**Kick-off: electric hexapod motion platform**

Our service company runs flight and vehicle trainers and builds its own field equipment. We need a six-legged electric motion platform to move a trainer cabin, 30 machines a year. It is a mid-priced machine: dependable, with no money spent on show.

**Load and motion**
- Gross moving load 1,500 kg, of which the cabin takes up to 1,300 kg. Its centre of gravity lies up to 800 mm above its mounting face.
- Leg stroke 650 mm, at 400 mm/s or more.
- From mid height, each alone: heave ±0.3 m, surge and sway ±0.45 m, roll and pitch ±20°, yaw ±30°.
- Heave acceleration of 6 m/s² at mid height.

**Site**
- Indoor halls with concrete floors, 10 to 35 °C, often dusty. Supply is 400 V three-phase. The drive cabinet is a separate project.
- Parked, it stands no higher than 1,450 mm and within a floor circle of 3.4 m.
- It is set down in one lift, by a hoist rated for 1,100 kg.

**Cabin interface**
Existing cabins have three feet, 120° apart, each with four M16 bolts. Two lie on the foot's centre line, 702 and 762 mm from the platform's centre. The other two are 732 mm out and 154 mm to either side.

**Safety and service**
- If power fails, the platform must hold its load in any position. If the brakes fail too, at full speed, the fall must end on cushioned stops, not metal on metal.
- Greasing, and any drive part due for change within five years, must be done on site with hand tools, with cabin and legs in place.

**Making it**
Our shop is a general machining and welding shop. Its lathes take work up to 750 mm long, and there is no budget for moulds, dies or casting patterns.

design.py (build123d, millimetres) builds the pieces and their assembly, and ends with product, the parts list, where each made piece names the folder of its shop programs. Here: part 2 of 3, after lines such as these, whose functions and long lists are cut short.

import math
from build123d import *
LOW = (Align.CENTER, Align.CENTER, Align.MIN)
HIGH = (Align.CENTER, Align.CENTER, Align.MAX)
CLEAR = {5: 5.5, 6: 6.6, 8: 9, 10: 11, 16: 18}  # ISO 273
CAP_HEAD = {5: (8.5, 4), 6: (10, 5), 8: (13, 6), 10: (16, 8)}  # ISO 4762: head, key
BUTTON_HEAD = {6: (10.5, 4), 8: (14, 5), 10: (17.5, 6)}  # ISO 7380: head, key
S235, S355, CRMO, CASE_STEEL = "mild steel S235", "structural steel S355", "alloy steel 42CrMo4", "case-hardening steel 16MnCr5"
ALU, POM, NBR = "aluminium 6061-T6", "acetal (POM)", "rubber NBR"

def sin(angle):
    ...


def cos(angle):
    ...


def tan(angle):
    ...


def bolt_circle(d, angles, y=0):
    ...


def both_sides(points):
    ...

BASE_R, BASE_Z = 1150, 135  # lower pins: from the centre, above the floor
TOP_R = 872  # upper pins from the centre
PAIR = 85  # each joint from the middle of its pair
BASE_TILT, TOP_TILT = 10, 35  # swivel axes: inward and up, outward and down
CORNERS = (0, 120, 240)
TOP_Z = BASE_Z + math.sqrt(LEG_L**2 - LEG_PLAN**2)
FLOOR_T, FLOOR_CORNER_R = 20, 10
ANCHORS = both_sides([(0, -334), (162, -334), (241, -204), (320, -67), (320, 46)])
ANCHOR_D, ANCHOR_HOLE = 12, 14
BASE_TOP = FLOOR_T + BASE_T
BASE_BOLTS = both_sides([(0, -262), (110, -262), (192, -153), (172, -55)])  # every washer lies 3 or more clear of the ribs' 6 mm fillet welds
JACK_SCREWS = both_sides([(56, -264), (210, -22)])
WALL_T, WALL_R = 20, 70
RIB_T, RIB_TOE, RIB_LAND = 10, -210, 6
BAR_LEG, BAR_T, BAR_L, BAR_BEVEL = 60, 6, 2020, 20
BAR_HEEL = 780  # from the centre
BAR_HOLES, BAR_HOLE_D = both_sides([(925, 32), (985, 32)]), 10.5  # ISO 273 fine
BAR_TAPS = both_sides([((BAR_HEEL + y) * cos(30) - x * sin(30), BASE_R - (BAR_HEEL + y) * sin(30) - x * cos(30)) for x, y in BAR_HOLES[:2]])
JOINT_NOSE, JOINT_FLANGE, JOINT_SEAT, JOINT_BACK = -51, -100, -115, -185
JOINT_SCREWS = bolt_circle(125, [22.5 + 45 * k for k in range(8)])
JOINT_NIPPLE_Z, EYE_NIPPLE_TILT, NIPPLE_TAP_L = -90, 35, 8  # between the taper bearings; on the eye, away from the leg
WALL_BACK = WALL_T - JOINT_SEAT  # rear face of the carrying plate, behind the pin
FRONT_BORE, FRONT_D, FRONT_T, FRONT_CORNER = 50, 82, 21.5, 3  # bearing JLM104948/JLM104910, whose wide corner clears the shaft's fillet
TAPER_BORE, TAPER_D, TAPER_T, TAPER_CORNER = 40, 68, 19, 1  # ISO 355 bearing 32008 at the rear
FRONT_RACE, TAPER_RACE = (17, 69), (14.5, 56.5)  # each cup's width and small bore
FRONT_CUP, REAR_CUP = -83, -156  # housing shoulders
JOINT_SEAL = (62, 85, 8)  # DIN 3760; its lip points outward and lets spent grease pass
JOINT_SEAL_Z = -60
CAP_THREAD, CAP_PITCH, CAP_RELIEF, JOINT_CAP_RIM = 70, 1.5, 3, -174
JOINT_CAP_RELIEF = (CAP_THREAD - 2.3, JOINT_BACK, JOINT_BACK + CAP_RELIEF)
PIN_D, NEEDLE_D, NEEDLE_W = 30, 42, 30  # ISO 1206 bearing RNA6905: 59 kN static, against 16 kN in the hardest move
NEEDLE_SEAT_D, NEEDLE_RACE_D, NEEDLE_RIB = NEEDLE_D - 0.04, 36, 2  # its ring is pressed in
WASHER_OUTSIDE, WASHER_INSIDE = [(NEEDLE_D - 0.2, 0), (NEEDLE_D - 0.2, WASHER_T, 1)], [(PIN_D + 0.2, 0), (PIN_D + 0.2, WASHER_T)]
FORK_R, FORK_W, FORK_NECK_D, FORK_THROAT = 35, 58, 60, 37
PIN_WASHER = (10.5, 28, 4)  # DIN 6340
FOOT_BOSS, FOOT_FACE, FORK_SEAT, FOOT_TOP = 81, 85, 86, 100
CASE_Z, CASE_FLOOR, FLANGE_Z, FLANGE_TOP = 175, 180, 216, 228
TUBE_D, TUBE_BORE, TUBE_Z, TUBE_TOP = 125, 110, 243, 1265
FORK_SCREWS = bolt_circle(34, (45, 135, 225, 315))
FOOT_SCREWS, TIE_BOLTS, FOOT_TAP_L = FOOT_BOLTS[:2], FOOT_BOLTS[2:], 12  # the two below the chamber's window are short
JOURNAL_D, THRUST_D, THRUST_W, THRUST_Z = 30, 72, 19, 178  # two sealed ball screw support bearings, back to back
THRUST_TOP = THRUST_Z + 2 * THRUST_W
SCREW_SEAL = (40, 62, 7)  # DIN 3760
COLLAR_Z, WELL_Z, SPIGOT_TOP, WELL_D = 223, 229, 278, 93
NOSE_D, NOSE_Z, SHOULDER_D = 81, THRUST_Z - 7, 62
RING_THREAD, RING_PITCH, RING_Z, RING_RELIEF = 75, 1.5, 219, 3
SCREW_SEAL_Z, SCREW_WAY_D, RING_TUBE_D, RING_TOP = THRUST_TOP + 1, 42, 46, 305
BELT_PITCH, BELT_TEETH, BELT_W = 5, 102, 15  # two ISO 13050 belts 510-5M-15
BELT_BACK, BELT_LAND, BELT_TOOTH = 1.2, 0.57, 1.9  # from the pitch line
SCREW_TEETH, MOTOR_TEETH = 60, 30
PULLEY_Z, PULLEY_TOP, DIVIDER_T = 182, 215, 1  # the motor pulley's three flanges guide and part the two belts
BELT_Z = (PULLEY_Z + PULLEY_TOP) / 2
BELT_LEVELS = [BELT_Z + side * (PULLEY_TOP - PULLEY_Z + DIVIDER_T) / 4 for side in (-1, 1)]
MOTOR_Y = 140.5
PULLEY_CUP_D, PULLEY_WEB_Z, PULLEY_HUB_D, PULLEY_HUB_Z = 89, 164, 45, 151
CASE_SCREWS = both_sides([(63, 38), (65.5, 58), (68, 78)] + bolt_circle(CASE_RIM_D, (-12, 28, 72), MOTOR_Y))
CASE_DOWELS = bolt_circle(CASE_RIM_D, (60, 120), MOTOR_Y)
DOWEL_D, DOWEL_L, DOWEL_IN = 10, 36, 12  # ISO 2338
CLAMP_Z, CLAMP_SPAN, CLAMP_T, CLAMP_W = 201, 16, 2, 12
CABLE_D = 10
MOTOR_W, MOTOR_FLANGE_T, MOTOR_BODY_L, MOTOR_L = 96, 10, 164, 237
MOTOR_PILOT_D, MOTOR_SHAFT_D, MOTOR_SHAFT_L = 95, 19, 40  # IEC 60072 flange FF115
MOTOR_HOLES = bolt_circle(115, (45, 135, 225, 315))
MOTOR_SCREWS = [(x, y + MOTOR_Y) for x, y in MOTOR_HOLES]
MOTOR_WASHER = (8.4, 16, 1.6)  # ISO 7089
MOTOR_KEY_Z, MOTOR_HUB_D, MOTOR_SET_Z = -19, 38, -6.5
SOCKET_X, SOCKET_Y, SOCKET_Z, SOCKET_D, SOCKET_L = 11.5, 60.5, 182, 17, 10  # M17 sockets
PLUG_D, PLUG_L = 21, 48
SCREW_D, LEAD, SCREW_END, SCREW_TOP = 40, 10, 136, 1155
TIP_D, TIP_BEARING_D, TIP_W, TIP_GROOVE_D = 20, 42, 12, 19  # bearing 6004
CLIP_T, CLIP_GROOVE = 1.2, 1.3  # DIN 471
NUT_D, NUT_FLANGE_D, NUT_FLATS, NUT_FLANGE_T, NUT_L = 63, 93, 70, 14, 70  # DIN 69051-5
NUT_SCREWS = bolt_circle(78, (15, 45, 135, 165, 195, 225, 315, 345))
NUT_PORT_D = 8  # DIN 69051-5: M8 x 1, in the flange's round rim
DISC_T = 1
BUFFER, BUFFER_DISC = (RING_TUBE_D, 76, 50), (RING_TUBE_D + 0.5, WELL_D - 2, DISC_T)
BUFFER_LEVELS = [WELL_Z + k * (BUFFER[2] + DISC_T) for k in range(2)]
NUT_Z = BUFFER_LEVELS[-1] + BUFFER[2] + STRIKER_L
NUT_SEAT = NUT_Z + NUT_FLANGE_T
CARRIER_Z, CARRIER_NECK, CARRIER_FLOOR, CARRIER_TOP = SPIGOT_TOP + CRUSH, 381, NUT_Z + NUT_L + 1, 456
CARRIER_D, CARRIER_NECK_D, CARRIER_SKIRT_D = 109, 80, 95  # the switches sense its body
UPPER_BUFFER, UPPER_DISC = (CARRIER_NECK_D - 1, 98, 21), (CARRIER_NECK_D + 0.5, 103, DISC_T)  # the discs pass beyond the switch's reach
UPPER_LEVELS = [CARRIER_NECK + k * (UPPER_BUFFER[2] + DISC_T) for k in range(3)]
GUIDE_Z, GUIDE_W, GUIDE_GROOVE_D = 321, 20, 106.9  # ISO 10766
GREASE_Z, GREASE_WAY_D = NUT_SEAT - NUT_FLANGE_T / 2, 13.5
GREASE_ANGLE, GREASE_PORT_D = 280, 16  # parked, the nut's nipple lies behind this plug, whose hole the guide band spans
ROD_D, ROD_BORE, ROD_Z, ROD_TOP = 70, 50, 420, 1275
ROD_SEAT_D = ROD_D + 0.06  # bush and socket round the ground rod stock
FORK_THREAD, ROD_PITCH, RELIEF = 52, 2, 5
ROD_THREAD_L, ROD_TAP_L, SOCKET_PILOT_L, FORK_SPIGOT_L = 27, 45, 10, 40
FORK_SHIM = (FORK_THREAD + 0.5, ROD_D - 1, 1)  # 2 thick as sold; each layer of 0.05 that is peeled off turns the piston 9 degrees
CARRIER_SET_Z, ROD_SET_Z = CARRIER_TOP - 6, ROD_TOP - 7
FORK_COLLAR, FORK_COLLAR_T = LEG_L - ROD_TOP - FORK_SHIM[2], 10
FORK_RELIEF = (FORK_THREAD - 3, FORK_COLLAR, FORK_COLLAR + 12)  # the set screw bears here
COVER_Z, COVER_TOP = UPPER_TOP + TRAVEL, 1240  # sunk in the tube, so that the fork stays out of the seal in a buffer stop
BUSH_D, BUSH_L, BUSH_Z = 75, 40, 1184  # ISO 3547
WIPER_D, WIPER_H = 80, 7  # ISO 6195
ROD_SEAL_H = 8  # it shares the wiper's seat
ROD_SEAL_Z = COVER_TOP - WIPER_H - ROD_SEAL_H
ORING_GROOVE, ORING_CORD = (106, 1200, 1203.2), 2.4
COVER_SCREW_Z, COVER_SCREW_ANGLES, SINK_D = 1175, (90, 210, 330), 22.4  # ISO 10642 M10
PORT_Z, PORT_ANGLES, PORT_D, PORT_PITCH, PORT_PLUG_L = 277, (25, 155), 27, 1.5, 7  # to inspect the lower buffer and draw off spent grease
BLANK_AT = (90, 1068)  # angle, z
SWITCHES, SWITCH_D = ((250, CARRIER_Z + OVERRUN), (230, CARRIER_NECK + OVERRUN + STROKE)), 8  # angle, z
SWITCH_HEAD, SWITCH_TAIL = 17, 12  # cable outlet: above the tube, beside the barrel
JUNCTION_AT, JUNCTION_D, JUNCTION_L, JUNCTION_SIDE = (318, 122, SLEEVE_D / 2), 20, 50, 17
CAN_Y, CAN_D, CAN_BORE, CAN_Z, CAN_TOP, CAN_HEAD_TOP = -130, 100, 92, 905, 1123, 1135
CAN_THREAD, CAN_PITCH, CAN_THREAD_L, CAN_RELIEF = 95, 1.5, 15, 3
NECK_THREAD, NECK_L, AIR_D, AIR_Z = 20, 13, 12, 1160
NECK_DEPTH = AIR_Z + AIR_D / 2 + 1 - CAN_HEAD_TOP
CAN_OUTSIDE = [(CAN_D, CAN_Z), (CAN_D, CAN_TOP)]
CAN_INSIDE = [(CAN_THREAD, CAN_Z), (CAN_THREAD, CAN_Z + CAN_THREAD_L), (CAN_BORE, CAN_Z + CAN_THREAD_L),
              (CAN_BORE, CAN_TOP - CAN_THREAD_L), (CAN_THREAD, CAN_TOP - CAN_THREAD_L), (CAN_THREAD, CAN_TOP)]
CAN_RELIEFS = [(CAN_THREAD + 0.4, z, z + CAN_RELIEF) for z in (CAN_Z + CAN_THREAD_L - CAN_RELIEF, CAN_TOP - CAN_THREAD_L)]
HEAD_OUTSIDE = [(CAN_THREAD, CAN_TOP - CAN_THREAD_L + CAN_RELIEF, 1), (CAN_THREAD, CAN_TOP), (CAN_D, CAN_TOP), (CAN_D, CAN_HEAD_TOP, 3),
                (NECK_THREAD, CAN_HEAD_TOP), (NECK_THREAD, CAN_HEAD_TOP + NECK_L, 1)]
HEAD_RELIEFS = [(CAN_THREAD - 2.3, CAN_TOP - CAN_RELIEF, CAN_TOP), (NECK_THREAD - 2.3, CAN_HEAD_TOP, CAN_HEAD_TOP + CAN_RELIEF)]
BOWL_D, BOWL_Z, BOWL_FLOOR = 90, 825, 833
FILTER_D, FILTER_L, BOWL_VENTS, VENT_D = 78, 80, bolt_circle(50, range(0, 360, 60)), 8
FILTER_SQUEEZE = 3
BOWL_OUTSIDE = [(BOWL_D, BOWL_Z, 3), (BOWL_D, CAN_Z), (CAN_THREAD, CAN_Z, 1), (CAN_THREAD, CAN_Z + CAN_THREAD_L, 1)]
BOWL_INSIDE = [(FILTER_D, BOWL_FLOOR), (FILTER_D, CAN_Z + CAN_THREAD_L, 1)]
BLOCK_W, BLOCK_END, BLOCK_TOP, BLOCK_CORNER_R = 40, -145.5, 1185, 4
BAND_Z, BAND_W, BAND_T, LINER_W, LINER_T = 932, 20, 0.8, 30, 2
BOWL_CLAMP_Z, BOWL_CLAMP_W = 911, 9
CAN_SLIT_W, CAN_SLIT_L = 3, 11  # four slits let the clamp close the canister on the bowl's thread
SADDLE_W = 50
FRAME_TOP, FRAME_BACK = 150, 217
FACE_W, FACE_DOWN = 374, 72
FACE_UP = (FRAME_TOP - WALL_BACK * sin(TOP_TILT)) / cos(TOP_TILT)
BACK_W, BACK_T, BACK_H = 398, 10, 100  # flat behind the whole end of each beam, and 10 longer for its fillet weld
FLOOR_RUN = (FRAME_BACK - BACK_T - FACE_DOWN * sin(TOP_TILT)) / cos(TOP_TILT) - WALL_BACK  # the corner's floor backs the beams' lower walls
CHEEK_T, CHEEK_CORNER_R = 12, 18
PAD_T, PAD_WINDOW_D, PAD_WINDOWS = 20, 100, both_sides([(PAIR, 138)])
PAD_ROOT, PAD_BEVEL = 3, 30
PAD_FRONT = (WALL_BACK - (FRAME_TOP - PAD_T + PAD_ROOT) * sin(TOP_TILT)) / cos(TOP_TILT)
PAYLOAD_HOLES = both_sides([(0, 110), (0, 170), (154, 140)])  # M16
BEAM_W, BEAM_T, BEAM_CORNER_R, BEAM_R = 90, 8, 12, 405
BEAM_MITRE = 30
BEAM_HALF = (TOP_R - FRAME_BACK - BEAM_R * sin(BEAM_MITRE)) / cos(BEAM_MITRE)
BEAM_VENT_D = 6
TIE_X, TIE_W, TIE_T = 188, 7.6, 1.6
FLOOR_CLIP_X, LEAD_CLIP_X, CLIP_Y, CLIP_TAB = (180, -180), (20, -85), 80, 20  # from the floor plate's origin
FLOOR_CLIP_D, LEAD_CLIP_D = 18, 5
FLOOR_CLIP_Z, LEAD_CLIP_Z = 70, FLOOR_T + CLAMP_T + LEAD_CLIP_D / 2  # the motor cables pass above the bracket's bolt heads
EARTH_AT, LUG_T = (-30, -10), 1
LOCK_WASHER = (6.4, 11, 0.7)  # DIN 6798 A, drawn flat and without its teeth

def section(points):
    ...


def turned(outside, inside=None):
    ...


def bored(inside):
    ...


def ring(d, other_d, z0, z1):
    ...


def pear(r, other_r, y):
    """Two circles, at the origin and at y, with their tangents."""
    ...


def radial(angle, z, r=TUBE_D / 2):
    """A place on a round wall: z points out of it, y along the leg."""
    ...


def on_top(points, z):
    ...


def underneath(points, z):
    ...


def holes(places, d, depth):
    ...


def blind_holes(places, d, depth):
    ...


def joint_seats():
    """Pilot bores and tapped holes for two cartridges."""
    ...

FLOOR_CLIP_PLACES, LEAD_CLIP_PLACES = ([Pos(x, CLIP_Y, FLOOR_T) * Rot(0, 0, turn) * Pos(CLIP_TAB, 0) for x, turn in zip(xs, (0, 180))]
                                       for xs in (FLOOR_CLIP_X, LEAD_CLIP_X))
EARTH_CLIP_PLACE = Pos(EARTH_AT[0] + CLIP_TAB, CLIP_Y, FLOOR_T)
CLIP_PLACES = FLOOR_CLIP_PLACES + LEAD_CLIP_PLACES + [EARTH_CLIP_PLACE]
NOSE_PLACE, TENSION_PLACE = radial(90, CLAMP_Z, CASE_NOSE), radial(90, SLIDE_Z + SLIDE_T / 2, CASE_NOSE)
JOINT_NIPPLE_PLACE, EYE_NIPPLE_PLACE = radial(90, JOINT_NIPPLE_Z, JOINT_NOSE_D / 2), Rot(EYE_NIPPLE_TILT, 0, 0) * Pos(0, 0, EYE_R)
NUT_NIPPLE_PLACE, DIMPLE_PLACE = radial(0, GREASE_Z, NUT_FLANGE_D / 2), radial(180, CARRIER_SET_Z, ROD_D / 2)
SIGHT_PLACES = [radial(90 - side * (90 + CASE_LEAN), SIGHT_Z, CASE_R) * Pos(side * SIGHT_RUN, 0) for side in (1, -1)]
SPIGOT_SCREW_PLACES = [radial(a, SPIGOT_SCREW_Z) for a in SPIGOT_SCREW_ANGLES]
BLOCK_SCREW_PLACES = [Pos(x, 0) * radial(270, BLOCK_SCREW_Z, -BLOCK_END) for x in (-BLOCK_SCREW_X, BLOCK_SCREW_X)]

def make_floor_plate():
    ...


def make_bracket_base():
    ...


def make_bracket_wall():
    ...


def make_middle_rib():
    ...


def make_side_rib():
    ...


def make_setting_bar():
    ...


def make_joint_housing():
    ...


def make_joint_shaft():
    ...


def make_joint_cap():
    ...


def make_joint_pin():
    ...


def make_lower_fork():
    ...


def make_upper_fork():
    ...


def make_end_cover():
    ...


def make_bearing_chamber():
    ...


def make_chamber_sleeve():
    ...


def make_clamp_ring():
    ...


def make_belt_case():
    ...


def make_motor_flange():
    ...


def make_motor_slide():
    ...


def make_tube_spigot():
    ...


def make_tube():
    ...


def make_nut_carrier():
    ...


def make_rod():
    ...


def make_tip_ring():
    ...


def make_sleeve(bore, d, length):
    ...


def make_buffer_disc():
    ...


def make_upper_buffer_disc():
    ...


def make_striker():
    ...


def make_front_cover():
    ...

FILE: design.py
# ---- Breather
def make_breather_block():
    with BuildPart() as block:
        with BuildSketch(Plane.XY.offset(CAN_HEAD_TOP)) as outline:
            Rectangle(BLOCK_W, -BLOCK_END, align=(Align.CENTER, Align.MAX))
            fillet(outline.vertices().group_by(Axis.Y)[0], BLOCK_CORNER_R)
            Circle(TUBE_D / 2, mode=Mode.SUBTRACT)
        extrude(amount=BLOCK_TOP - CAN_HEAD_TOP)
        blind_holes([radial(90, AIR_Z, 0)], AIR_D, -CAN_Y)
        neck = underneath([(0, CAN_Y)], CAN_HEAD_TOP)
        blind_holes(neck, NECK_THREAD - CAN_PITCH, NECK_DEPTH)
        holes(neck, NECK_THREAD, NECK_L + 2 * CAN_PITCH)
        holes(BLOCK_SCREW_PLACES, CLEAR[6], -BLOCK_END)
    return block.part


def make_canister():
    with BuildPart() as can:
        revolve(turned(CAN_OUTSIDE, CAN_INSIDE), Axis.Z)
        for relief in CAN_RELIEFS:
            revolve(ring(CAN_BORE, *relief), Axis.Z, mode=Mode.SUBTRACT)
        with Locations((0, 0, CAN_Z)), PolarLocations(CAN_D / 2, 4):
            Box(CAN_D / 4, CAN_SLIT_W, CAN_SLIT_L, align=LOW, mode=Mode.SUBTRACT)
    return can.part


def make_canister_head():
    with BuildPart() as head:
        revolve(turned(HEAD_OUTSIDE), Axis.Z)
        for relief in HEAD_RELIEFS:
            revolve(ring(CAN_D, *relief), Axis.Z, mode=Mode.SUBTRACT)
        holes([Pos(0, 0, CAN_HEAD_TOP + NECK_L)], AIR_D, CAN_D)
    return head.part


def make_filter_bowl():
    with BuildPart() as bowl:
        revolve(turned(BOWL_OUTSIDE), Axis.Z)
        revolve(bored(BOWL_INSIDE), Axis.Z, mode=Mode.SUBTRACT)
        holes(on_top(BOWL_VENTS, BOWL_FLOOR), VENT_D, BOWL_FLOOR - BOWL_Z)
    return bowl.part


def make_saddle():
    with BuildPart() as saddle:
        with BuildSketch():
            Rectangle(SADDLE_W, -CAN_Y, align=(Align.CENTER, Align.MAX))
            Circle(TUBE_D / 2, mode=Mode.SUBTRACT)
            with Locations((0, CAN_Y)):
                Circle(CAN_D / 2, mode=Mode.SUBTRACT)
        extrude(amount=BAND_W)
    return saddle.part


# ---- Top frame
def make_corner_face():
    with BuildPart() as face:
        with BuildSketch():
            with Locations((0, -FACE_DOWN)):
                Rectangle(FACE_W, FACE_DOWN + FACE_UP, align=(Align.CENTER, Align.MIN))
        extrude(amount=WALL_T)
        joint_seats()
    return face.part


def make_corner_back():
    with BuildPart() as back:
        with BuildSketch():
            Rectangle(BACK_W, BACK_H, align=(Align.CENTER, Align.MIN))
        extrude(amount=BACK_T)
    return back.part


def make_corner_floor():
    with BuildPart() as floor:
        with BuildSketch():
            Rectangle(BACK_W, FLOOR_RUN, align=(Align.CENTER, Align.MIN))
        extrude(amount=BACK_T)
    return floor.part


def make_corner_cheek():
    def behind_face(up):
        return (WALL_BACK * cos(TOP_TILT) - up * sin(TOP_TILT), WALL_BACK * sin(TOP_TILT) + up * cos(TOP_TILT))

    knee = (FRAME_BACK - BACK_T, ((FRAME_BACK - BACK_T) * sin(TOP_TILT) + BACK_T - FACE_DOWN) / cos(TOP_TILT))
    with BuildPart() as cheek:
        with BuildSketch() as outline:
            Polygon(behind_face(BACK_T - FACE_DOWN), knee, (knee[0], FRAME_TOP), behind_face(FACE_UP), align=None)
            fillet(outline.vertices().sort_by_distance(knee)[0], CHEEK_CORNER_R)
        extrude(amount=CHEEK_T)
    return cheek.part


def make_payload_pad():
    with BuildPart() as pad:
        with BuildSketch(Plane.YZ):
            Polygon((PAD_FRONT + PAD_ROOT * tan(TOP_TILT), 0), (FRAME_BACK - BACK_T, 0), (FRAME_BACK - BACK_T, PAD_T),
                    (PAD_FRONT + (PAD_T - PAD_ROOT) * tan(PAD_BEVEL), PAD_T), (PAD_FRONT, PAD_ROOT), align=None)
        extrude(amount=FACE_W / 2 - CHEEK_T, both=True)
        holes(on_top(PAD_WINDOWS, PAD_T), PAD_WINDOW_D, PAD_T)  # they clear the cartridges, and let torch and paint gun into the corner
        holes(on_top(PAYLOAD_HOLES, PAD_T), 16, PAD_T)
    return pad.part


def make_frame_beam():
    with BuildPart() as beam:
        with BuildSketch(Plane.YZ):
            RectangleRounded(BEAM_W, BEAM_W, BEAM_CORNER_R)
            RectangleRounded(BEAM_W - 2 * BEAM_T, BEAM_W - 2 * BEAM_T, BEAM_CORNER_R - BEAM_T, mode=Mode.SUBTRACT)
        extrude(amount=BEAM_HALF + BEAM_W, both=True)
        with BuildSketch():
            Polygon(*both_sides([(BEAM_HALF + y * tan(BEAM_MITRE), y) for y in (-BEAM_W, BEAM_W)]), align=None)
        extrude(amount=BEAM_W, both=True, mode=Mode.INTERSECT)
        holes(underneath([(0, 0)], -BEAM_W / 2), BEAM_VENT_D, BEAM_T)
    return beam.part


# ---- Bought parts
def hexagon(across, z):
    with BuildSketch(Plane.XY.offset(z)) as flats:
        RegularPolygon(across / 2, 6, major_radius=False)
    return flats.sketch


def make_cap_screw(d, length):
    head, key = CAP_HEAD[d]
    with BuildPart() as screw:
        revolve(turned([(d, -length, 0.6), (d, 0), (head, 0), (head, d, d / 10)]), Axis.Z)
        extrude(hexagon(key, d), -0.55 * d, mode=Mode.SUBTRACT)
    return screw.part


def make_button_screw(d, length):
    (head, key), high = BUTTON_HEAD[d], 0.55 * d
    with BuildPart() as screw:
        revolve(turned([(d, -length, 0.6), (d, 0), (head, 0), (head, 0.15 * high), (0.91 * head, 0.4 * high), (0.4 * head, high)]), Axis.Z)
        extrude(hexagon(key, high), -0.3 * d, mode=Mode.SUBTRACT)
    return screw.part


def make_cover_screw(d=10, length=20, key=6):
    with BuildPart() as screw:
        revolve(turned([(d, -length, 1), (d, (d - SINK_D) / 2), (SINK_D, 0)]), Axis.Z)
        extrude(hexagon(key, 0), -d / 2, mode=Mode.SUBTRACT)
    return screw.part


def make_set_screw(d=6, length=6, key=3):
    with BuildPart() as screw:
        revolve(turned([(d, -length, 0.6), (d, 0)]), Axis.Z)
        extrude(hexagon(key, 0), -length / 2, mode=Mode.SUBTRACT)
    return screw.part


def make_carrier_screw(d=6, length=5, tip=1.5, key=3):
    with BuildPart() as screw:
        revolve(turned([(tip, -length), (d, (d - tip) / 2 / tan(60) - length), (d, 0)]), Axis.Z)
        extrude(hexagon(key, 0), -2, mode=Mode.SUBTRACT)
    return screw.part


def make_bracket_bolt(d=16, length=35, washer=35, washer_t=3, flats=24, head=10):
    with BuildPart() as bolt:
        revolve(turned([(d, washer_t - length, 1.4), (d, 0), (washer, 0), (washer, washer_t, 0.6)]), Axis.Z)
        extrude(hexagon(flats, washer_t), head)
    return bolt.part


def make_anchor(washer=30, washer_t=2.5, flats=19, nut=10, stud=14.5):
    with BuildPart() as anchor:  # drawn down to the floor's surface
        revolve(turned([(ANCHOR_D, -FLOOR_T), (ANCHOR_D, 0), (washer, 0), (washer, washer_t), (ANCHOR_D, washer_t), (ANCHOR_D, stud, 0.8)]), Axis.Z)
        extrude(hexagon(flats, washer_t), nut)
    return anchor.part


def make_dowel():
    with BuildPart() as dowel:
        revolve(turned([(DOWEL_D, 0, 1), (DOWEL_D, DOWEL_L, 1)]), Axis.Z)
    return dowel.part


def make_taper_cup(d, cup_w, small_d):
    with BuildPart() as cup:
        revolve(turned([(d, 0, 1), (d, cup_w)], [(small_d, 0), (small_d + cup_w / 2, cup_w)]), Axis.Z)
    return cup.part


def make_taper_cone(bore, width, corner, cup_w, small_d):
    rollers = [(small_d + z / 2 - 0.06, z) for z in (2, cup_w + 0.5)]  # the rollers' envelope
    with BuildPart() as cone:
        revolve(turned([(bore + 8, 0), (bore + 8, 2), *rollers, (bore + 14, cup_w + 1.5), (bore + 14, width)],
                       [(bore, 0), (bore, width, corner)]), Axis.Z)
    return cone.part


def make_needle_cup():
    with BuildPart() as cup:
        revolve(ring(PIN_D + 1, NEEDLE_D, -NEEDLE_W / 2, NEEDLE_W / 2), Axis.Z)
        Cylinder(NEEDLE_RACE_D / 2, NEEDLE_W - 2 * NEEDLE_RIB, mode=Mode.SUBTRACT)
        revolve(ring(NEEDLE_D - 1, NEEDLE_D, -1.5, 1.5), Axis.Z, mode=Mode.SUBTRACT)  # oil groove and hole
        holes([radial(0, 0, NEEDLE_D / 2)], 2, NEEDLE_D / 2)
    return cup.part


def make_needles():
    half = NEEDLE_W / 2 - NEEDLE_RIB - 0.1
    with BuildPart() as needles:  # the needles' envelope
        revolve(ring(PIN_D, NEEDLE_RACE_D - 0.04, -half, half), Axis.Z)
    return needles.part


def make_thrust_washer():
    with BuildPart() as washer:
        revolve(turned(WASHER_OUTSIDE, WASHER_INSIDE), Axis.Z)
    return washer.part


def ball_track(d):
    with BuildSketch(Plane.XZ) as track:
        with Locations(((JOURNAL_D + THRUST_D) / 4, THRUST_W / 2)):
            RegularPolygon(d / 2, 8, major_radius=False, rotation=22.5)
    return track.sketch


def make_thrust_outer():
    with BuildPart() as outer:
        revolve(turned([(THRUST_D, 0, 0.6), (THRUST_D, THRUST_W, 0.6)], [(55, 0), (55, THRUST_W)]), Axis.Z)
        revolve(ball_track(11.06), Axis.Z, mode=Mode.SUBTRACT)
    return outer.part


def make_thrust_inner():
    with BuildPart() as inner:
        revolve(turned([(47, 0), (47, THRUST_W)], [(JOURNAL_D, 0, 0.6), (JOURNAL_D, THRUST_W, 0.6)]), Axis.Z)
        revolve(ball_track(11), Axis.Z)  # the balls' envelope
    return inner.part


def make_tip_bearing():
    with BuildPart() as bearing:
        revolve(turned([(TIP_BEARING_D, 0, 0.6), (TIP_BEARING_D, TIP_W, 0.6)], [(TIP_D, 0), (TIP_D, TIP_W)]), Axis.Z)
    return bearing.part


def make_locknut(thread, d, height):
    with BuildPart() as nut:
        revolve(turned([(d, 0, 2), (d, height, 0.5)], [(thread, 0), (thread, height)]), Axis.Z)
        with PolarLocations(d / 2, 4):
            Box(4, 5, height, align=LOW, mode=Mode.SUBTRACT)
    return nut.part


def make_shaft_seal(bore, d, width):
    r, out = bore / 2, d / 2
    with BuildPart() as seal:
        revolve(section([(r + 1.7, 0), (out - 0.5, 0), (out, 0.5), (out, width - 0.5), (out - 0.5, width), (out - 3, width), (out - 3, 2),
                         (r + 3, 2), (r + 3, width - 0.5), (r + 1.5, width - 0.5), (r, width - 2)]), Axis.Z)
    return seal.part


def make_circlip(groove_d, width):
    with BuildPart() as clip:
        with BuildSketch():
            with Locations((0, 0.2 * width)):
                Circle(groove_d / 2 + 0.8 * width)
            with Locations((0, -groove_d / 2)):
                RectangleRounded(12, 8, 1.5)
            Circle(groove_d / 2, mode=Mode.SUBTRACT)
            Rectangle(4, groove_d, align=(Align.CENTER, Align.MAX), mode=Mode.SUBTRACT)
        extrude(amount=CLIP_T)
    return clip.part


def make_nipple():
    with BuildPart() as nipple:  # DIN 71412 A
        revolve(turned([(6, -5.5, 0.6), (6, 3), (4.9, 4.4), (4.9, 5.8), (6.5, 6.8), (6.5, 7.9), (3.2, 10.5)]), Axis.Z)
        extrude(hexagon(7, 0), 3)
    return nipple.part


def make_nut_nipple():
    with BuildPart() as nipple:  # DIN 3405 A
        revolve(turned([(NUT_PORT_D, -5.5, 0.6), (NUT_PORT_D, 0)]), Axis.Z)
        extrude(hexagon(9, 0), 3)
        with Locations((0, 0, 3)):
            Cone(0.8, 2.5, 1.7, align=HIGH, mode=Mode.SUBTRACT)
    return nipple.part


def make_port_plug(d, collar=4, collar_t=2, key=8):
    with BuildPart() as plug:
        revolve(turned([(d, -PORT_PLUG_L, 0.5), (d, 0), (d + collar, 0), (d + collar, collar_t, 0.5)]), Axis.Z)
        extrude(hexagon(key, collar_t), -0.75 * key, mode=Mode.SUBTRACT)
    return plug.part


def key_seat(width, length, y, z):
    with BuildSketch(Plane((0, y, z), (0, 0, 1), (0, 1, 0))) as seat:
        SlotOverall(length, width)
    return seat.sketch


SCREW_KEY, SCREW_KEY_H = (8, 25, JOURNAL_D / 2 - 4, (PULLEY_HUB_Z + THRUST_Z + 1) / 2), 7  # DIN 6885 A
MOTOR_KEY, MOTOR_KEY_H = (6, 32, MOTOR_SHAFT_D / 2 - 3.5, MOTOR_KEY_Z), 6  # DIN 6885 A


def make_key(seat, height):
    with BuildPart() as key:
        extrude(key_seat(*seat), height)
    return key.part


def make_ball_screw():
    with BuildPart() as screw:  # the ball track is left plain, here and in the nut
        revolve(turned([(JOURNAL_D, SCREW_END, 1), (JOURNAL_D, THRUST_TOP), (SCREW_D, THRUST_TOP, 1), (SCREW_D, SCREW_TOP - 7),
                        (TIP_D + 6, SCREW_TOP), (TIP_D, SCREW_TOP), (TIP_D, SCREW_TOP + TIP_W + 4, 0.5)]), Axis.Z)
        revolve(ring(SCREW_D, TIP_GROOVE_D, SCREW_TOP + TIP_W, SCREW_TOP + TIP_W + CLIP_GROOVE), Axis.Z, mode=Mode.SUBTRACT)
        extrude(key_seat(*SCREW_KEY), SCREW_KEY_H, mode=Mode.SUBTRACT)
    return screw.part


def make_ball_nut():
    with BuildPart() as nut:
        revolve(turned([(NUT_FLANGE_D, NUT_Z), (NUT_FLANGE_D, NUT_SEAT), (NUT_D, NUT_SEAT), (NUT_D, NUT_Z + NUT_L, 1)],
                       [(SCREW_D + 0.4, NUT_Z), (SCREW_D + 0.4, NUT_Z + NUT_L)]), Axis.Z)
        with Locations((0, 0, NUT_Z)):
            Box(2 * NUT_FLANGE_D, NUT_FLATS, NUT_L, align=LOW, mode=Mode.INTERSECT)
        holes(on_top(NUT_SCREWS, NUT_SEAT), CLEAR[8], NUT_FLANGE_T)
        holes([NUT_NIPPLE_PLACE], NUT_PORT_D, NIPPLE_TAP_L)
        holes([NUT_NIPPLE_PLACE], NUT_PORT_D / 2, NUT_FLANGE_D / 2)
    return nut.part


def pitch_radius(teeth):
    return teeth * BELT_PITCH / (2 * math.pi)


def pulley_teeth(teeth, z):
    tip = pitch_radius(teeth) - BELT_LAND
    with BuildSketch(Plane.XY.offset(z)) as wheel:
        Circle(tip)
        with PolarLocations(tip, teeth, 90):
            Polygon((0.3, -1.9), (0.3, 1.9), (-BELT_TOOTH - 0.2, 1), (-BELT_TOOTH - 0.2, -1), align=None, mode=Mode.SUBTRACT)
    return wheel.sketch

def keyed_bore(d, seat, height, z):
    with BuildSketch(Plane.XY.offset(z)) as bore:
        Circle(d / 2)
        Rectangle(seat[0], seat[2] + height + 0.3, align=(Align.CENTER, Align.MIN))
    return bore.sketch


def make_screw_pulley():
    with BuildPart() as pulley:
        extrude(pulley_teeth(SCREW_TEETH, PULLEY_Z), PULLEY_TOP - PULLEY_Z)
        revolve(turned([(PULLEY_CUP_D, PULLEY_WEB_Z, 2), (PULLEY_CUP_D, PULLEY_Z)]), Axis.Z)
        holes([Pos(0, 0, PULLEY_TOP)], NOSE_D + 2, PULLEY_TOP - NOSE_Z + 1)
        revolve(turned([(PULLEY_HUB_D, PULLEY_HUB_Z, 0.5), (PULLEY_HUB_D, THRUST_Z, 0.5)]), Axis.Z)
        extrude(keyed_bore(JOURNAL_D, SCREW_KEY, SCREW_KEY_H, PULLEY_HUB_Z), THRUST_Z - PULLEY_HUB_Z, mode=Mode.SUBTRACT)
    return pulley.part


def make_motor_pulley(flange_d=51):
    low, face = PULLEY_Z - FLANGE_TOP, PULLEY_TOP - PULLEY_Z
    with BuildPart() as pulley:
        extrude(pulley_teeth(MOTOR_TEETH, low), face)
        with Locations(*[(0, 0, BELT_Z - FLANGE_TOP + side * (face + DIVIDER_T) / 2) for side in (-1, 0, 1)]):
            Cylinder(flange_d / 2, DIVIDER_T)
        Cylinder(MOTOR_HUB_D / 2, -low, align=HIGH)
        extrude(keyed_bore(MOTOR_SHAFT_D, MOTOR_KEY, MOTOR_KEY_H, 0), low - DIVIDER_T, mode=Mode.SUBTRACT)
        holes([radial(180, MOTOR_SET_Z, MOTOR_HUB_D / 2)], 6, MOTOR_HUB_D / 2)
    return pulley.part


def belt_point(s, out):
    """The point s along the belt from behind the screw, and out from its pitch line."""
    big, small = pitch_radius(SCREW_TEETH), pitch_radius(MOTOR_TEETH)
    wrap = math.pi / 2 + math.asin((big - small) / MOTOR_Y)
    span = MOTOR_Y * math.sin(wrap)
    run = min(max(s - big * wrap, 0), span)
    if run < span:
        turn = min(s / big, wrap)
        return (big + out) * math.sin(turn) + run * math.cos(turn), run * math.sin(turn) - (big + out) * math.cos(turn)
    turn = wrap + (s - big * wrap - span) / small
    return (small + out) * math.sin(turn), MOTOR_Y - (small + out) * math.cos(turn)


def make_belt():
    gap = [(0.8, BELT_TOOTH), (1.6, 0), (BELT_PITCH - 1.6, 0), (BELT_PITCH - 0.8, BELT_TOOTH)]
    inside = [belt_point(k * BELT_PITCH + s, -BELT_LAND - depth) for k in range(BELT_TEETH // 2) for s, depth in gap]
    with BuildPart() as belt:
        with BuildSketch():
            add(pear(pitch_radius(SCREW_TEETH) + BELT_BACK, pitch_radius(MOTOR_TEETH) + BELT_BACK, MOTOR_Y))
            Polygon(*both_sides(inside), align=None, mode=Mode.SUBTRACT)
        extrude(amount=BELT_W / 2, both=True)
    return belt.part


ROTOR_OUTSIDE = [(MOTOR_SHAFT_D, -MOTOR_SHAFT_L, 1), (MOTOR_SHAFT_D, 0), (25, 0), (25, 25), (44, 25), (44, 150), (20, 150), (20, 200)]
STATOR_INSIDE = [(44, -3), (44, 1), (25.06, 1), (25.06, 24.9), (45, 24.9), (45, 150.1), (20.06, 150.1), (20.06, 201)]


def make_motor(groove=3, hood=(48, 32, 50)):
    with BuildPart() as motor:
        with BuildSketch():
            RectangleRounded(MOTOR_W, MOTOR_W, 5)
        extrude(amount=MOTOR_BODY_L)
        with BuildSketch(Plane.XY.offset(MOTOR_FLANGE_T)):  # channels for the flange screws, and cooling ribs
            with GridLocations(MOTOR_W, MOTOR_W, 2, 2):
                RectangleRounded(33, 33, 7)
            with GridLocations(MOTOR_W, 12, 2, 5):
                Rectangle(2 * groove, groove + 1)
            with GridLocations(12, MOTOR_W, 5, 2):
                Rectangle(groove + 1, 2 * groove)
        extrude(amount=MOTOR_BODY_L, mode=Mode.SUBTRACT)
        Cylinder(MOTOR_PILOT_D / 2, 3, align=HIGH)
        revolve(turned([(MOTOR_W + 2, MOTOR_BODY_L), (MOTOR_W + 2, MOTOR_L, 3)]), Axis.Z)  # brake and encoder cover, with its ribs
        with BuildSketch(Plane.XY.offset(MOTOR_BODY_L)):
            with PolarLocations(MOTOR_W / 2, 8, 22.5):
                RectangleRounded(2 * groove + 1, groove + 2, 1.5)
        extrude(amount=MOTOR_L - MOTOR_BODY_L - 1)
        for place in on_top(bolt_circle(MOTOR_W - 16, (45, 135, 225, 315)), MOTOR_L):  # the cover's sunk screws
            holes([place], 8, 4)
            with Locations(place * Pos(0, 0, -1)):
                Cylinder(3, 3, align=HIGH)
        with Locations(radial(180, 43, MOTOR_W / 2 + 0.5)):  # pad of the rating plate
            Box(26, 64, groove + 1, align=HIGH)
        with BuildSketch(Plane.XY.offset(SOCKET_Z)):  # terminal hood
            with Locations((0, SOCKET_Y - 4)):
                RectangleRounded(*hood[:2], 10)
        extrude(amount=hood[2])
        with Locations((-SOCKET_X, SOCKET_Y, SOCKET_Z), (SOCKET_X, SOCKET_Y, SOCKET_Z)):
            Cylinder(SOCKET_D / 2, SOCKET_L, align=HIGH)
        holes(on_top(MOTOR_HOLES, MOTOR_FLANGE_T), CLEAR[8], MOTOR_FLANGE_T)
        revolve(bored(STATOR_INSIDE), Axis.Z, mode=Mode.SUBTRACT)
    return motor.part


def make_rotor():
    with BuildPart() as rotor:
        revolve(turned(ROTOR_OUTSIDE), Axis.Z)
        extrude(key_seat(*MOTOR_KEY), MOTOR_KEY_H, mode=Mode.SUBTRACT)
    return rotor.part


def make_motor_plug():
    with BuildPart() as plug:
        revolve(turned([(CABLE_D + 3, -PLUG_L), (PLUG_D - 3, 12 - PLUG_L), (PLUG_D - 3, -16), (PLUG_D, -16, 1), (PLUG_D, 0)]), Axis.Z)
        holes([Pos(0, 0, 0)], SOCKET_D, SOCKET_L + 1)
    return plug.part


def make_guide_band():
    with BuildPart() as band:
        revolve(ring(GUIDE_GROOVE_D, TUBE_BORE - 0.1, 0.1, GUIDE_W - 0.1), Axis.Z)
        with Locations((0, TUBE_BORE / 2, 0)):
            Box(3, GUIDE_W, GUIDE_W, align=LOW, mode=Mode.SUBTRACT)
    return band.part


def make_rod_seal():
    r, out, h = ROD_D / 2, WIPER_D / 2, ROD_SEAL_H
    with BuildPart() as seal:
        revolve(section([(r + 0.5, h), (r, 2), (r + 0.7, 1), (r + 1.6, 1), ((r + out) / 2, h / 2), (out - 1.8, 0), (out, 0), (out, h)]), Axis.Z)
    return seal.part


def make_wiper():
    with BuildPart() as wiper:
        revolve(turned([(WIPER_D, 0, 0.5), (WIPER_D, WIPER_H), (ROD_D + 5, WIPER_H), (ROD_D + 1.5, WIPER_H + 3)],
                       [(ROD_D + 2, 0), (ROD_D + 2, WIPER_H - 1), (ROD_D, WIPER_H + 3)]), Axis.Z)
    return wiper.part


def make_oring():
    with BuildPart() as oring:
        Torus((ORING_GROOVE[0] + ORING_CORD) / 2, ORING_CORD / 2)
    return oring.part


def make_switch():
    with BuildPart() as switch:
        revolve(turned([(SWITCH_D, (TUBE_BORE - TUBE_D) / 2 + 0.3), (SWITCH_D, 11), (10, 11), (10, SWITCH_HEAD + 5, 1)]), Axis.Z)
        extrude(hexagon(13, 0), 4)
        with Locations(radial(90, SWITCH_HEAD, 0)):
            Cylinder(3.5, SWITCH_TAIL, align=LOW)
    return switch.part


def make_junction():
    half = JUNCTION_L / 2
    with BuildPart() as junction:
        with Locations(Pos(JUNCTION_SIDE, 0, JUNCTION_D / 2 + 1) * Rot(90, 0, 0)):
            Cylinder(JUNCTION_D / 2, 2 * half)
            chamfer(junction.edges().filter_by(GeomType.CIRCLE), 2)
            Cylinder(JUNCTION_D / 2 + 0.8, CLAMP_W)
        with Locations((-CLAMP_W / 2, 0, 0)):
            Box(JUNCTION_SIDE + CLAMP_W / 2, CLAMP_W, CLAMP_T, align=(Align.MIN, Align.CENTER, Align.MIN))
        holes([Pos(0, 0, CLAMP_T)], CLEAR[5], CLAMP_T)
    return junction.part


def make_cable_clamp():
    with BuildPart() as clamp:
        with BuildSketch(Plane.XZ):
            Rectangle(2 * CLAMP_SPAN, CLAMP_T, align=(Align.CENTER, Align.MIN))
            with Locations(*both_sides([(CLAMP_SPAN, CLAMP_T + CABLE_D / 2)])):
                Circle(CABLE_D / 2 + CLAMP_T)
                Circle(CABLE_D / 2, mode=Mode.SUBTRACT)
        extrude(amount=CLAMP_W / 2, both=True)
        holes([Pos(0, 0, CLAMP_T)], CLEAR[5], CLAMP_T)
    return clamp.part


def make_floor_clip(d, z):
    with BuildPart() as clip:
        with BuildSketch(Plane.XZ):
            with Locations((-CLIP_TAB, 0)):
                Rectangle(CLIP_TAB + CLAMP_W / 2, CLAMP_T, align=(Align.MIN, Align.MIN))
                Rectangle(2 * CLAMP_T, z - FLOOR_T, align=(Align.CENTER, Align.MIN))
            with Locations((-CLIP_TAB, z - FLOOR_T)):
                Circle(d / 2 + CLAMP_T)
                Circle(d / 2, mode=Mode.SUBTRACT)
        extrude(amount=CLAMP_W / 2, both=True)
        holes([Pos(0, 0, CLAMP_T)], CLEAR[5], CLAMP_T)
    return clip.part


def strap(inner, outer):
    """A strap round tube and canister, between two distances from them."""
    with BuildSketch() as loop:
        add(pear(TUBE_D / 2 + outer, CAN_D / 2 + outer, CAN_Y))
        add(pear(TUBE_D / 2 + inner, CAN_D / 2 + inner, CAN_Y), mode=Mode.SUBTRACT)
    return loop.sketch


def worm_lock(place, d, length):
    with Locations(place * Pos(d / 2, 0, 0) * Rot(90, 0, 0)):
        Cylinder(d / 2, length)
        Cylinder(d / 3, length / 2 + d / 2, align=LOW)
        Box(d / 2 + 0.3, d * 0.8, length, align=(Align.MAX, Align.CENTER, Align.CENTER))


def make_band():
    lean = math.degrees(math.asin((TUBE_D - CAN_D) / 2 / CAN_Y))
    with BuildPart() as band:
        extrude(strap(LINER_T, LINER_T + BAND_T), BAND_W / 2, both=True)
        worm_lock(Rot(0, 0, lean) * Pos(TUBE_D / 2 + LINER_T + BAND_T, CAN_Y / 2), 13, 30)
    return band.part


def make_band_liner():
    with BuildPart() as liner:
        extrude(strap(0, LINER_T), LINER_W / 2, both=True)
    return liner.part


def make_bowl_clamp():
    with BuildPart() as clamp:
        revolve(ring(CAN_D, CAN_D + 2 * BAND_T, -BOWL_CLAMP_W / 2, BOWL_CLAMP_W / 2), Axis.Z)
        worm_lock(Rot(0, 0, 200) * Pos(CAN_D / 2 + BAND_T, 0), 10, 20)
    return clamp.part


def make_filter():
    with BuildPart() as foam:  # drawn before it is squeezed into the bowl
        Cylinder(FILTER_D / 2 + FILTER_SQUEEZE, FILTER_L, align=LOW)
    return foam.part


def make_beam_tie():
    with BuildPart() as tie:
        with BuildSketch(Plane.YZ):
            RectangleRounded(BEAM_W + 2 * TIE_T, BEAM_W + 2 * TIE_T, BEAM_CORNER_R + TIE_T)
            RectangleRounded(BEAM_W, BEAM_W, BEAM_CORNER_R, mode=Mode.SUBTRACT)
        extrude(amount=TIE_W / 2, both=True)
        with Locations(radial(90, 0, BEAM_W / 2)):
            Box(12, 12, TIE_W, align=LOW)
    return tie.part


# ---- Places
def leg_axes(k):
    """Lower pin, upper pin, and the two swivel axes of leg k."""
    side, turn = (1, -1)[k % 2], CORNERS[k // 2]
    return (Vector(side * PAIR, -BASE_R, BASE_Z).rotate(Axis.Z, turn),
            Vector(-side * PAIR, -TOP_R, TOP_Z).rotate(Axis.Z, turn + 60 * side),
            Vector(0, cos(BASE_TILT), sin(BASE_TILT)).rotate(Axis.Z, turn),
            Vector(0, -cos(TOP_TILT), -sin(TOP_TILT)).rotate(Axis.Z, turn + 60 * side))


AXES = [leg_axes(k) for k in range(6)]
LEGS = [Plane(low, (top - low).cross(a), top - low) for low, top, a, b in AXES]
PISTONS = [Plane(leg.location * Rot(0, 0, GREASE_ANGLE)) for leg in LEGS]
JOINTS = [Plane(low, (top - low).cross(a), a) for low, top, a, b in AXES] + [Plane(top, b.cross(top - low), b) for low, top, a, b in AXES]
SEATS = [Plane(j.origin, Vector(0, 0, j.z_dir.Z).cross(j.z_dir), j.z_dir) for j in JOINTS]  # nipples up on the floor, down under the frame
PINS = [Plane(j.origin, j.z_dir, j.x_dir * math.copysign(1, j.x_dir.Z)) for j in JOINTS]  # heads upward
FEET = [Plane(Rot(0, 0, a) * Pos(0, -BASE_R, 0)) for a in CORNERS]
HEADS = [Plane(Rot(0, 0, a + 60) * Pos(0, -TOP_R, TOP_Z)) for a in CORNERS]
BEAMS = [Plane(Rot(0, 0, a) * Pos(0, -BEAM_R, TOP_Z + FRAME_TOP - BEAM_W / 2)) for a in CORNERS]
BAR = Plane(Rot(0, 0, 120) * Pos(0, BAR_HEEL, BASE_TOP))
MOTOR = Pos(0, MOTOR_Y, FLANGE_TOP)
FLIP = Rot(180, 0, 0)
SWITCH_PLACES = [radial(*SWITCHES[0]) * Rot(0, 0, -165), radial(*SWITCHES[1]) * Rot(0, 0, 100)]


def placed(piece, frames, *places):
    return [frame.location * place * piece for frame in frames for place in places or [Pos()]]


def at(z):
    return Pos(0, 0, z)


def stacked(levels, below=0):
    return [at(z - below) for z in levels]


def upright(x, z=0):
    return Pos(x, 0, z) * Plane.YZ.location


if __name__ == "__main__":
    nipple, set_screw, clamp_screw, lead_clip = make_nipple(), make_set_screw(), make_cap_screw(5, 10), make_floor_clip(LEAD_CLIP_D, LEAD_CLIP_Z)
    bar_screw = make_cap_screw(10, 20)
    thrusts = (at(THRUST_Z), at(THRUST_Z + THRUST_W))
    assembly = Compound(children=[
        *placed(make_floor_plate(), FEET),  # Floor plate
        *placed(make_anchor(), FEET, *on_top(ANCHORS, FLOOR_T)),  # Floor anchor
        *placed(make_bracket_base(), FEET, at(FLOOR_T)),  # Bracket base
        *placed(make_bracket_wall(), FEET, Plane((0, 0, BASE_Z), (-1, 0, 0), AXES[0][2]).offset(-WALL_BACK).location),  # Bracket wall
        *placed(make_middle_rib(), FEET, upright(-RIB_T / 2, BASE_TOP)),  # Middle rib
        *placed(make_side_rib(), FEET, upright(PAIR + WALL_R, BASE_TOP), upright(-PAIR - WALL_R - RIB_T, BASE_TOP)),  # Side rib
        *placed(make_bracket_bolt(), FEET, *on_top(BASE_BOLTS, BASE_TOP)),  # Bracket bolt
        *placed(make_cap_screw(10, 60), FEET, *on_top(JACK_SCREWS, FLOOR_T + 60)),  # Jack screw
        BAR.location * make_setting_bar(),  # Setting bar-1
        *placed(bar_screw, [BAR], *on_top(BAR_HOLES, BAR_T)),  # Bar screw
        *placed(bar_screw, FEET[:1], *on_top(BAR_TAPS[1:2], BASE_TOP + BAR_T)),  # Bar screw
        *placed(make_joint_housing(), SEATS),  # Joint housing
        *placed(make_cap_screw(8, 30), SEATS, *on_top(JOINT_SCREWS, JOINT_FLANGE)),  # Joint screw
        *placed(make_taper_cup(FRONT_D, *FRONT_RACE), JOINTS, at(FRONT_CUP)),  # Front bearing cup
        *placed(make_taper_cone(FRONT_BORE, FRONT_T, FRONT_CORNER, *FRONT_RACE), JOINTS, at(FRONT_CUP)),  # Front bearing cone
        *placed(make_taper_cup(TAPER_D, *TAPER_RACE), JOINTS, at(REAR_CUP) * FLIP),  # Taper bearing cup
        *placed(make_taper_cone(TAPER_BORE, TAPER_T, TAPER_CORNER, *TAPER_RACE), JOINTS, at(REAR_CUP) * FLIP),  # Taper bearing cone
        *placed(make_shaft_seal(*JOINT_SEAL), JOINTS, at(JOINT_SEAL_Z)),  # Joint seal
        *placed(make_joint_shaft(), JOINTS),  # Joint shaft
        *placed(make_locknut(TAPER_BORE, 58, 11), JOINTS, at(REAR_CUP - TAPER_T) * FLIP),  # Joint locknut
        *placed(make_joint_cap(), JOINTS),  # Joint cap
        *placed(nipple, SEATS, JOINT_NIPPLE_PLACE),  # Grease nipple
        *placed(nipple, JOINTS, EYE_NIPPLE_PLACE),  # Grease nipple
        *placed(make_needle_cup(), PINS),  # Needle bearing cup
        *placed(make_needles(), PINS),  # Needle bearing needles
        *placed(make_thrust_washer(), PINS, at(NEEDLE_W / 2), FLIP * at(NEEDLE_W / 2)),  # Thrust washer
        *placed(make_joint_pin(), PINS),  # Joint pin
        *placed(make_sleeve(*PIN_WASHER), PINS, FLIP * at(FORK_W / 2)),  # Pin washer
        *placed(make_button_screw(10, 16), PINS, FLIP * at(FORK_W / 2 + PIN_WASHER[2])),  # Pin screw
        *placed(make_lower_fork(), [Plane(leg.origin, pin.z_dir, leg.z_dir) for leg, pin in zip(LEGS, PINS)]),  # Lower fork
        *placed(make_cap_screw(10, 30), LEGS, *on_top(FORK_SCREWS, FOOT_TOP)),  # Fork screw
        *placed(make_end_cover(), LEGS),  # End cover
        *placed(make_cap_screw(6, 25), LEGS, *underneath(FOOT_SCREWS, FOOT_FACE)),  # Foot screw
        *placed(make_cap_screw(6, 150), LEGS, *underneath(TIE_BOLTS, FOOT_FACE)),  # Tie bolt
        *placed(make_bearing_chamber(), LEGS),  # Bearing chamber
        *placed(make_chamber_sleeve(), LEGS),  # Chamber sleeve
        *placed(make_thrust_outer(), LEGS, *thrusts),  # Screw bearing outer ring
        *placed(make_thrust_inner(), LEGS, *thrusts),  # Screw bearing inner ring
        *placed(make_locknut(JOURNAL_D, 45, 12), LEGS, at(PULLEY_HUB_Z) * FLIP),  # Screw locknut
        *placed(make_clamp_ring(), LEGS),  # Clamp ring
        *placed(make_shaft_seal(*SCREW_SEAL), LEGS, at(SCREW_SEAL_Z)),  # Screw seal
        *placed(make_belt_case(), LEGS),  # Belt case
        *placed(make_cap_screw(5, 50), LEGS, *underneath(CASE_SCREWS, CASE_Z)),  # Case screw
        *placed(make_button_screw(8, 12), LEGS, *SIGHT_PLACES),  # Sight plug
        *placed(make_dowel(), LEGS, *on_top(CASE_DOWELS, FLANGE_Z - DOWEL_IN)),  # Case dowel
        *placed(make_screw_pulley(), LEGS),  # Screw pulley
        *placed(make_key(SCREW_KEY, SCREW_KEY_H), LEGS),  # Screw key
        *placed(make_belt(), LEGS, *stacked(BELT_LEVELS)),  # Belt
        *placed(make_motor_pulley(), LEGS, MOTOR),  # Motor pulley
        *placed(make_key(MOTOR_KEY, MOTOR_KEY_H), LEGS, MOTOR),  # Motor key
        *placed(make_motor(), LEGS, MOTOR),  # Servo motor
        *placed(make_rotor(), LEGS, MOTOR),  # Motor rotor
        *placed(make_sleeve(*MOTOR_WASHER), LEGS, *on_top(MOTOR_SCREWS, FLANGE_TOP + MOTOR_FLANGE_T)),  # Motor washer
        *placed(make_cap_screw(8, 25), LEGS, *on_top(MOTOR_SCREWS, FLANGE_TOP + MOTOR_FLANGE_T + MOTOR_WASHER[2])),  # Motor screw
        *placed(make_motor_plug(), LEGS, MOTOR * Pos(SOCKET_X, SOCKET_Y, SOCKET_Z)),  # Power plug
        *placed(make_motor_plug(), LEGS, MOTOR * Pos(-SOCKET_X, SOCKET_Y, SOCKET_Z)),  # Encoder plug
        *placed(make_motor_flange(), LEGS),  # Motor flange
        *placed(make_motor_slide(), LEGS),  # Motor slide
        *placed(make_cap_screw(5, 45), LEGS, TENSION_PLACE),  # Tension screw
        *placed(make_tube_spigot(), LEGS),  # Tube spigot
        *placed(make_button_screw(10, 16), LEGS, *SPIGOT_SCREW_PLACES),  # Spigot screw
        *placed(make_tube(), LEGS),  # Tube
        *placed(make_port_plug(PORT_D), LEGS, *[radial(a, PORT_Z) for a in PORT_ANGLES]),  # Port plug
        *placed(make_port_plug(GREASE_PORT_D), LEGS, radial(GREASE_ANGLE, GREASE_Z)),  # Grease plug
        *placed(make_button_screw(6, 6), LEGS, radial(*BLANK_AT)),  # Blanking screw
        *placed(make_switch(), LEGS, *SWITCH_PLACES),  # Limit switch
        *placed(make_junction(), LEGS, radial(*JUNCTION_AT)),  # Switch connector
        *placed(make_cable_clamp(), LEGS, NOSE_PLACE),  # Cable clamp
        *placed(clamp_screw, LEGS, NOSE_PLACE * at(CLAMP_T), radial(*JUNCTION_AT) * at(CLAMP_T)),  # Clamp screw
        *placed(make_floor_clip(FLOOR_CLIP_D, FLOOR_CLIP_Z), FEET, *FLOOR_CLIP_PLACES),  # Floor clip
        *placed(lead_clip, FEET, *LEAD_CLIP_PLACES),  # Lead clip
        *placed(lead_clip, FEET, EARTH_CLIP_PLACE),  # Lead clip
        *placed(make_sleeve(*LOCK_WASHER), FEET, *on_top([EARTH_AT], BASE_TOP + LUG_T)),  # Earth lock washer
        *placed(make_cap_screw(6, 12), FEET, *on_top([EARTH_AT], BASE_TOP + LUG_T + LOCK_WASHER[2])),  # Earth screw
        *placed(clamp_screw, FEET, *[place * at(CLAMP_T) for place in CLIP_PLACES]),  # Clamp screw
        *placed(make_sleeve(*BUFFER), LEGS, *stacked(BUFFER_LEVELS)),  # Buffer
        *placed(make_buffer_disc(), LEGS, *stacked(BUFFER_LEVELS[1:], DISC_T)),  # Buffer disc
        *placed(make_sleeve(*UPPER_BUFFER), PISTONS, *stacked(UPPER_LEVELS)),  # Upper buffer
        *placed(make_upper_buffer_disc(), PISTONS, *stacked(UPPER_LEVELS[1:], DISC_T)),  # Upper buffer disc
        *placed(make_striker(), LEGS, at(NUT_Z) * FLIP),  # Striker
        *placed(make_ball_screw(), LEGS),  # Ball screw
        *placed(make_tip_bearing(), LEGS, at(SCREW_TOP)),  # Tip bearing
        *placed(make_tip_ring(), LEGS, at(SCREW_TOP)),  # Tip ring
        *placed(make_circlip(TIP_GROOVE_D, 2.6), LEGS, at(SCREW_TOP + TIP_W + 0.05)),  # Tip circlip
        *placed(make_ball_nut(), PISTONS),  # Ball nut
        *placed(make_nut_nipple(), PISTONS, NUT_NIPPLE_PLACE),  # Nut nipple
        *placed(make_cap_screw(8, 25), PISTONS, *underneath(NUT_SCREWS, NUT_Z)),  # Nut screw
        *placed(make_nut_carrier(), PISTONS),  # Nut carrier
        *placed(make_guide_band(), PISTONS, at(GUIDE_Z)),  # Guide band
        *placed(make_rod(), PISTONS),  # Rod
        *placed(make_upper_fork(), [Plane(pin.origin, pin.z_dir, -leg.z_dir) for leg, pin in zip(LEGS, PINS[6:])]),  # Upper fork
        *placed(make_sleeve(*FORK_SHIM), PISTONS, at(ROD_TOP)),  # Fork shim
        *placed(make_carrier_screw(), PISTONS, radial(180, CARRIER_SET_Z, CARRIER_NECK_D / 2)),  # Carrier screw
        *placed(set_screw, PISTONS, radial(90, ROD_SET_Z, FORK_RELIEF[0] / 2 + 6)),  # Set screw
        *placed(set_screw, LEGS, MOTOR * radial(180, MOTOR_SET_Z, MOTOR_SHAFT_D / 2 + 6)),  # Set screw
        *placed(make_front_cover(), LEGS),  # Front cover
        *placed(make_cover_screw(), LEGS, *[radial(a, COVER_SCREW_Z) for a in COVER_SCREW_ANGLES]),  # Cover screw
        *placed(make_sleeve(ROD_SEAT_D, BUSH_D, BUSH_L), LEGS, at(BUSH_Z)),  # Rod bush
        *placed(make_rod_seal(), LEGS, at(ROD_SEAL_Z)),  # Rod seal
        *placed(make_wiper(), LEGS, at(COVER_TOP - WIPER_H)),  # Wiper
        *placed(make_oring(), LEGS, at(sum(ORING_GROOVE[1:]) / 2)),  # O-ring
        *placed(make_breather_block(), LEGS),  # Breather block
        *placed(make_cap_screw(6, 90), LEGS, *BLOCK_SCREW_PLACES),  # Block screw
        *placed(make_canister_head(), LEGS, Pos(0, CAN_Y)),  # Canister head
        *placed(make_canister(), LEGS, Pos(0, CAN_Y)),  # Canister
        *placed(make_filter_bowl(), LEGS, Pos(0, CAN_Y)),  # Filter bowl
        *placed(make_filter(), LEGS, Pos(0, CAN_Y, BOWL_FLOOR)),  # Filter
        *placed(make_saddle(), LEGS, at(BAND_Z - BAND_W / 2)),  # Saddle
        *placed(make_band(), LEGS, at(BAND_Z)),  # Band clamp
        *placed(make_band_liner(), LEGS, at(BAND_Z)),  # Band liner
        *placed(make_bowl_clamp(), LEGS, Pos(0, CAN_Y, BOWL_CLAMP_Z)),  # Bowl clamp
        *placed(make_corner_face(), HEADS, Rot(90 + TOP_TILT, 0, 0) * at(-WALL_BACK)),  # Corner face
        *placed(make_corner_back(), HEADS, Plane((0, FRAME_BACK, FRAME_TOP), (-1, 0, 0), (0, -1, 0)).location),  # Corner back
        *placed(make_corner_floor(), HEADS, Rot(TOP_TILT, 0, 0) * Pos(0, WALL_BACK, -FACE_DOWN)),  # Corner floor
        *placed(make_corner_cheek(), HEADS, upright(FACE_W / 2 - CHEEK_T), upright(-FACE_W / 2)),  # Corner cheek
        *placed(make_payload_pad(), HEADS, at(FRAME_TOP - PAD_T)),  # Payload pad
        *placed(make_frame_beam(), BEAMS),  # Frame beam
        *placed(make_beam_tie(), BEAMS[:1], Pos(-TIE_X, 0), Pos(TIE_X, 0)),  # Cable tie
    ])

    def made(name, material, finish, *threads, **more):
        return {name: {"folder": name.lower().replace(" ", "_"), "material": material, "finish": finish, **({"threads": threads} if threads else {}), **more}}

    def bought(name, sold_as, material, finish, grams, *threads, **more):
        return {name: {"bought": sold_as, "material": material, "finish": finish, "grams": grams, **({"threads": threads} if threads else {}), **more}}

    def standard(name, sold_as, finish):
        return {name: {"bought": sold_as, "finish": finish}}

    def thread(male, d, pitch, z0, z1, place=Pos()):
        return {"male": male, "d": d, "pitch": pitch, "from": (place * at(z0)).position, "to": (place * at(z1)).position}

    WHITE, BLACK, BRIGHT, ZINC, DARK = "white paint", "black paint", "bright steel", "zinc steel", "blackened steel"
    SERVO = "synchronous servo motor 400 V, 8 N m at stall at 7.4 A, 5 N m at 5000 rpm, 25 N m peak, 6000 rpm, with 24 V brake 16 N m and multiturn safety encoder"
    BALL_SCREW = "ground ball screw and preloaded high-speed nut 40 x 10, 3250 rpm, thread 920 long, ends machined"
    TAPER = "taper roller bearing 32008, 40 x 68 x 19"
    FRONT_TAPER = "taper roller bearing JLM104948/JLM104910, 50 x 82 x 21.5"
    NEEDLE = "machined-ring needle bearing RNA6905, 30 x 42 x 30"
    THRUST = "angular contact ball bearing for ball screws, 60 degrees, sealed and greased, 30 x 72 x 19"
    BAND = "rubber-lined stainless band clamp 20 x 650 with worm lock"
    pieces = {
        **made("Floor plate", S235, "grey paint"),
        **made("Bracket base", S355, BLACK),
        **made("Bracket wall", S355, BLACK),
        **made("Middle rib", S355, BLACK),
        **made("Side rib", S355, BLACK),
        **made("Setting bar", S235, BLACK),
        **made("Joint housing", S355, BLACK, thread(False, CAP_THREAD, CAP_PITCH, JOINT_BACK, JOINT_CAP_RIM)),
        **made("Joint shaft", CRMO, DARK),
        **made("Joint cap", ALU, BLACK, thread(True, CAP_THREAD, CAP_PITCH, JOINT_CAP_RELIEF[2], JOINT_CAP_RIM)),
        **made("Joint pin", CASE_STEEL, BRIGHT),
        **made("Lower fork", CRMO, BLACK),
        **made("Upper fork", CRMO, BLACK, thread(True, FORK_THREAD, ROD_PITCH, FORK_RELIEF[2], FORK_COLLAR + FORK_SPIGOT_L)),
        **made("End cover", S355, WHITE),
        **made("Bearing chamber", S355, WHITE),
        **made("Chamber sleeve", ALU, WHITE),
        **made("Clamp ring", S355, DARK, thread(True, RING_THREAD, RING_PITCH, RING_Z + RING_RELIEF, WELL_Z)),
        **made("Belt case", ALU, WHITE),
        **made("Motor flange", S355, WHITE),
        **made("Motor slide", S355, DARK),
        **made("Tube spigot", S355, WHITE, thread(False, RING_THREAD, RING_PITCH, RING_Z + RING_RELIEF, WELL_Z)),
        **made("Tube", S355, WHITE, inside="dark grey steel"),
        **made("Buffer disc", S235, DARK),
        **made("Upper buffer disc", S235, DARK),
        **made("Striker", S355, DARK),
        **made("Tip ring", POM, "white plastic"),
        **made("Nut carrier", S355, DARK, thread(False, ROD_D, ROD_PITCH, ROD_Z + RELIEF, CARRIER_TOP - SOCKET_PILOT_L)),
        **made("Rod", S355, "chrome", thread(True, ROD_D, ROD_PITCH, ROD_Z, ROD_Z + ROD_THREAD_L),
               thread(False, FORK_THREAD, ROD_PITCH, ROD_TOP - ROD_TAP_L, ROD_TOP)),
        **made("Front cover", S355, DARK),
        **made("Breather block", ALU, WHITE, thread(False, NECK_THREAD, CAN_PITCH, 0, NECK_L + 2 * CAN_PITCH, Pos(0, CAN_Y, CAN_HEAD_TOP))),
        **made("Canister head", ALU, WHITE, thread(True, NECK_THREAD, CAN_PITCH, CAN_RELIEF, NECK_L, at(CAN_HEAD_TOP)),
               thread(True, CAN_THREAD, CAN_PITCH, CAN_RELIEF - CAN_THREAD_L, -CAN_RELIEF, at(CAN_TOP))),
        **made("Canister", ALU, WHITE, *[thread(False, CAN_THREAD, CAN_PITCH, z, z + CAN_THREAD_L) for z in (CAN_Z, CAN_TOP - CAN_THREAD_L)]),
        **made("Filter bowl", POM, "black plastic", thread(True, CAN_THREAD, CAN_PITCH, CAN_Z, CAN_Z + CAN_THREAD_L)),
        **made("Saddle", NBR, "black rubber"),
        **made("Corner face", S355, BLACK),
        **made("Corner back", S355, BLACK),
        **made("Corner floor", S355, BLACK),
        **made("Corner cheek", S355, BLACK),
        **made("Payload pad", S355, BLACK),
        **made("Frame beam", S355, BLACK),
        **bought("Servo motor", SERVO, "aluminium and steel", BLACK, 6200,
                 *[thread(True, SOCKET_D, 1, -SOCKET_L, 0, Pos(x, SOCKET_Y, SOCKET_Z)) for x in (-SOCKET_X, SOCKET_X)]),
        **bought("Motor rotor", SERVO, "steel", BRIGHT, 1800),
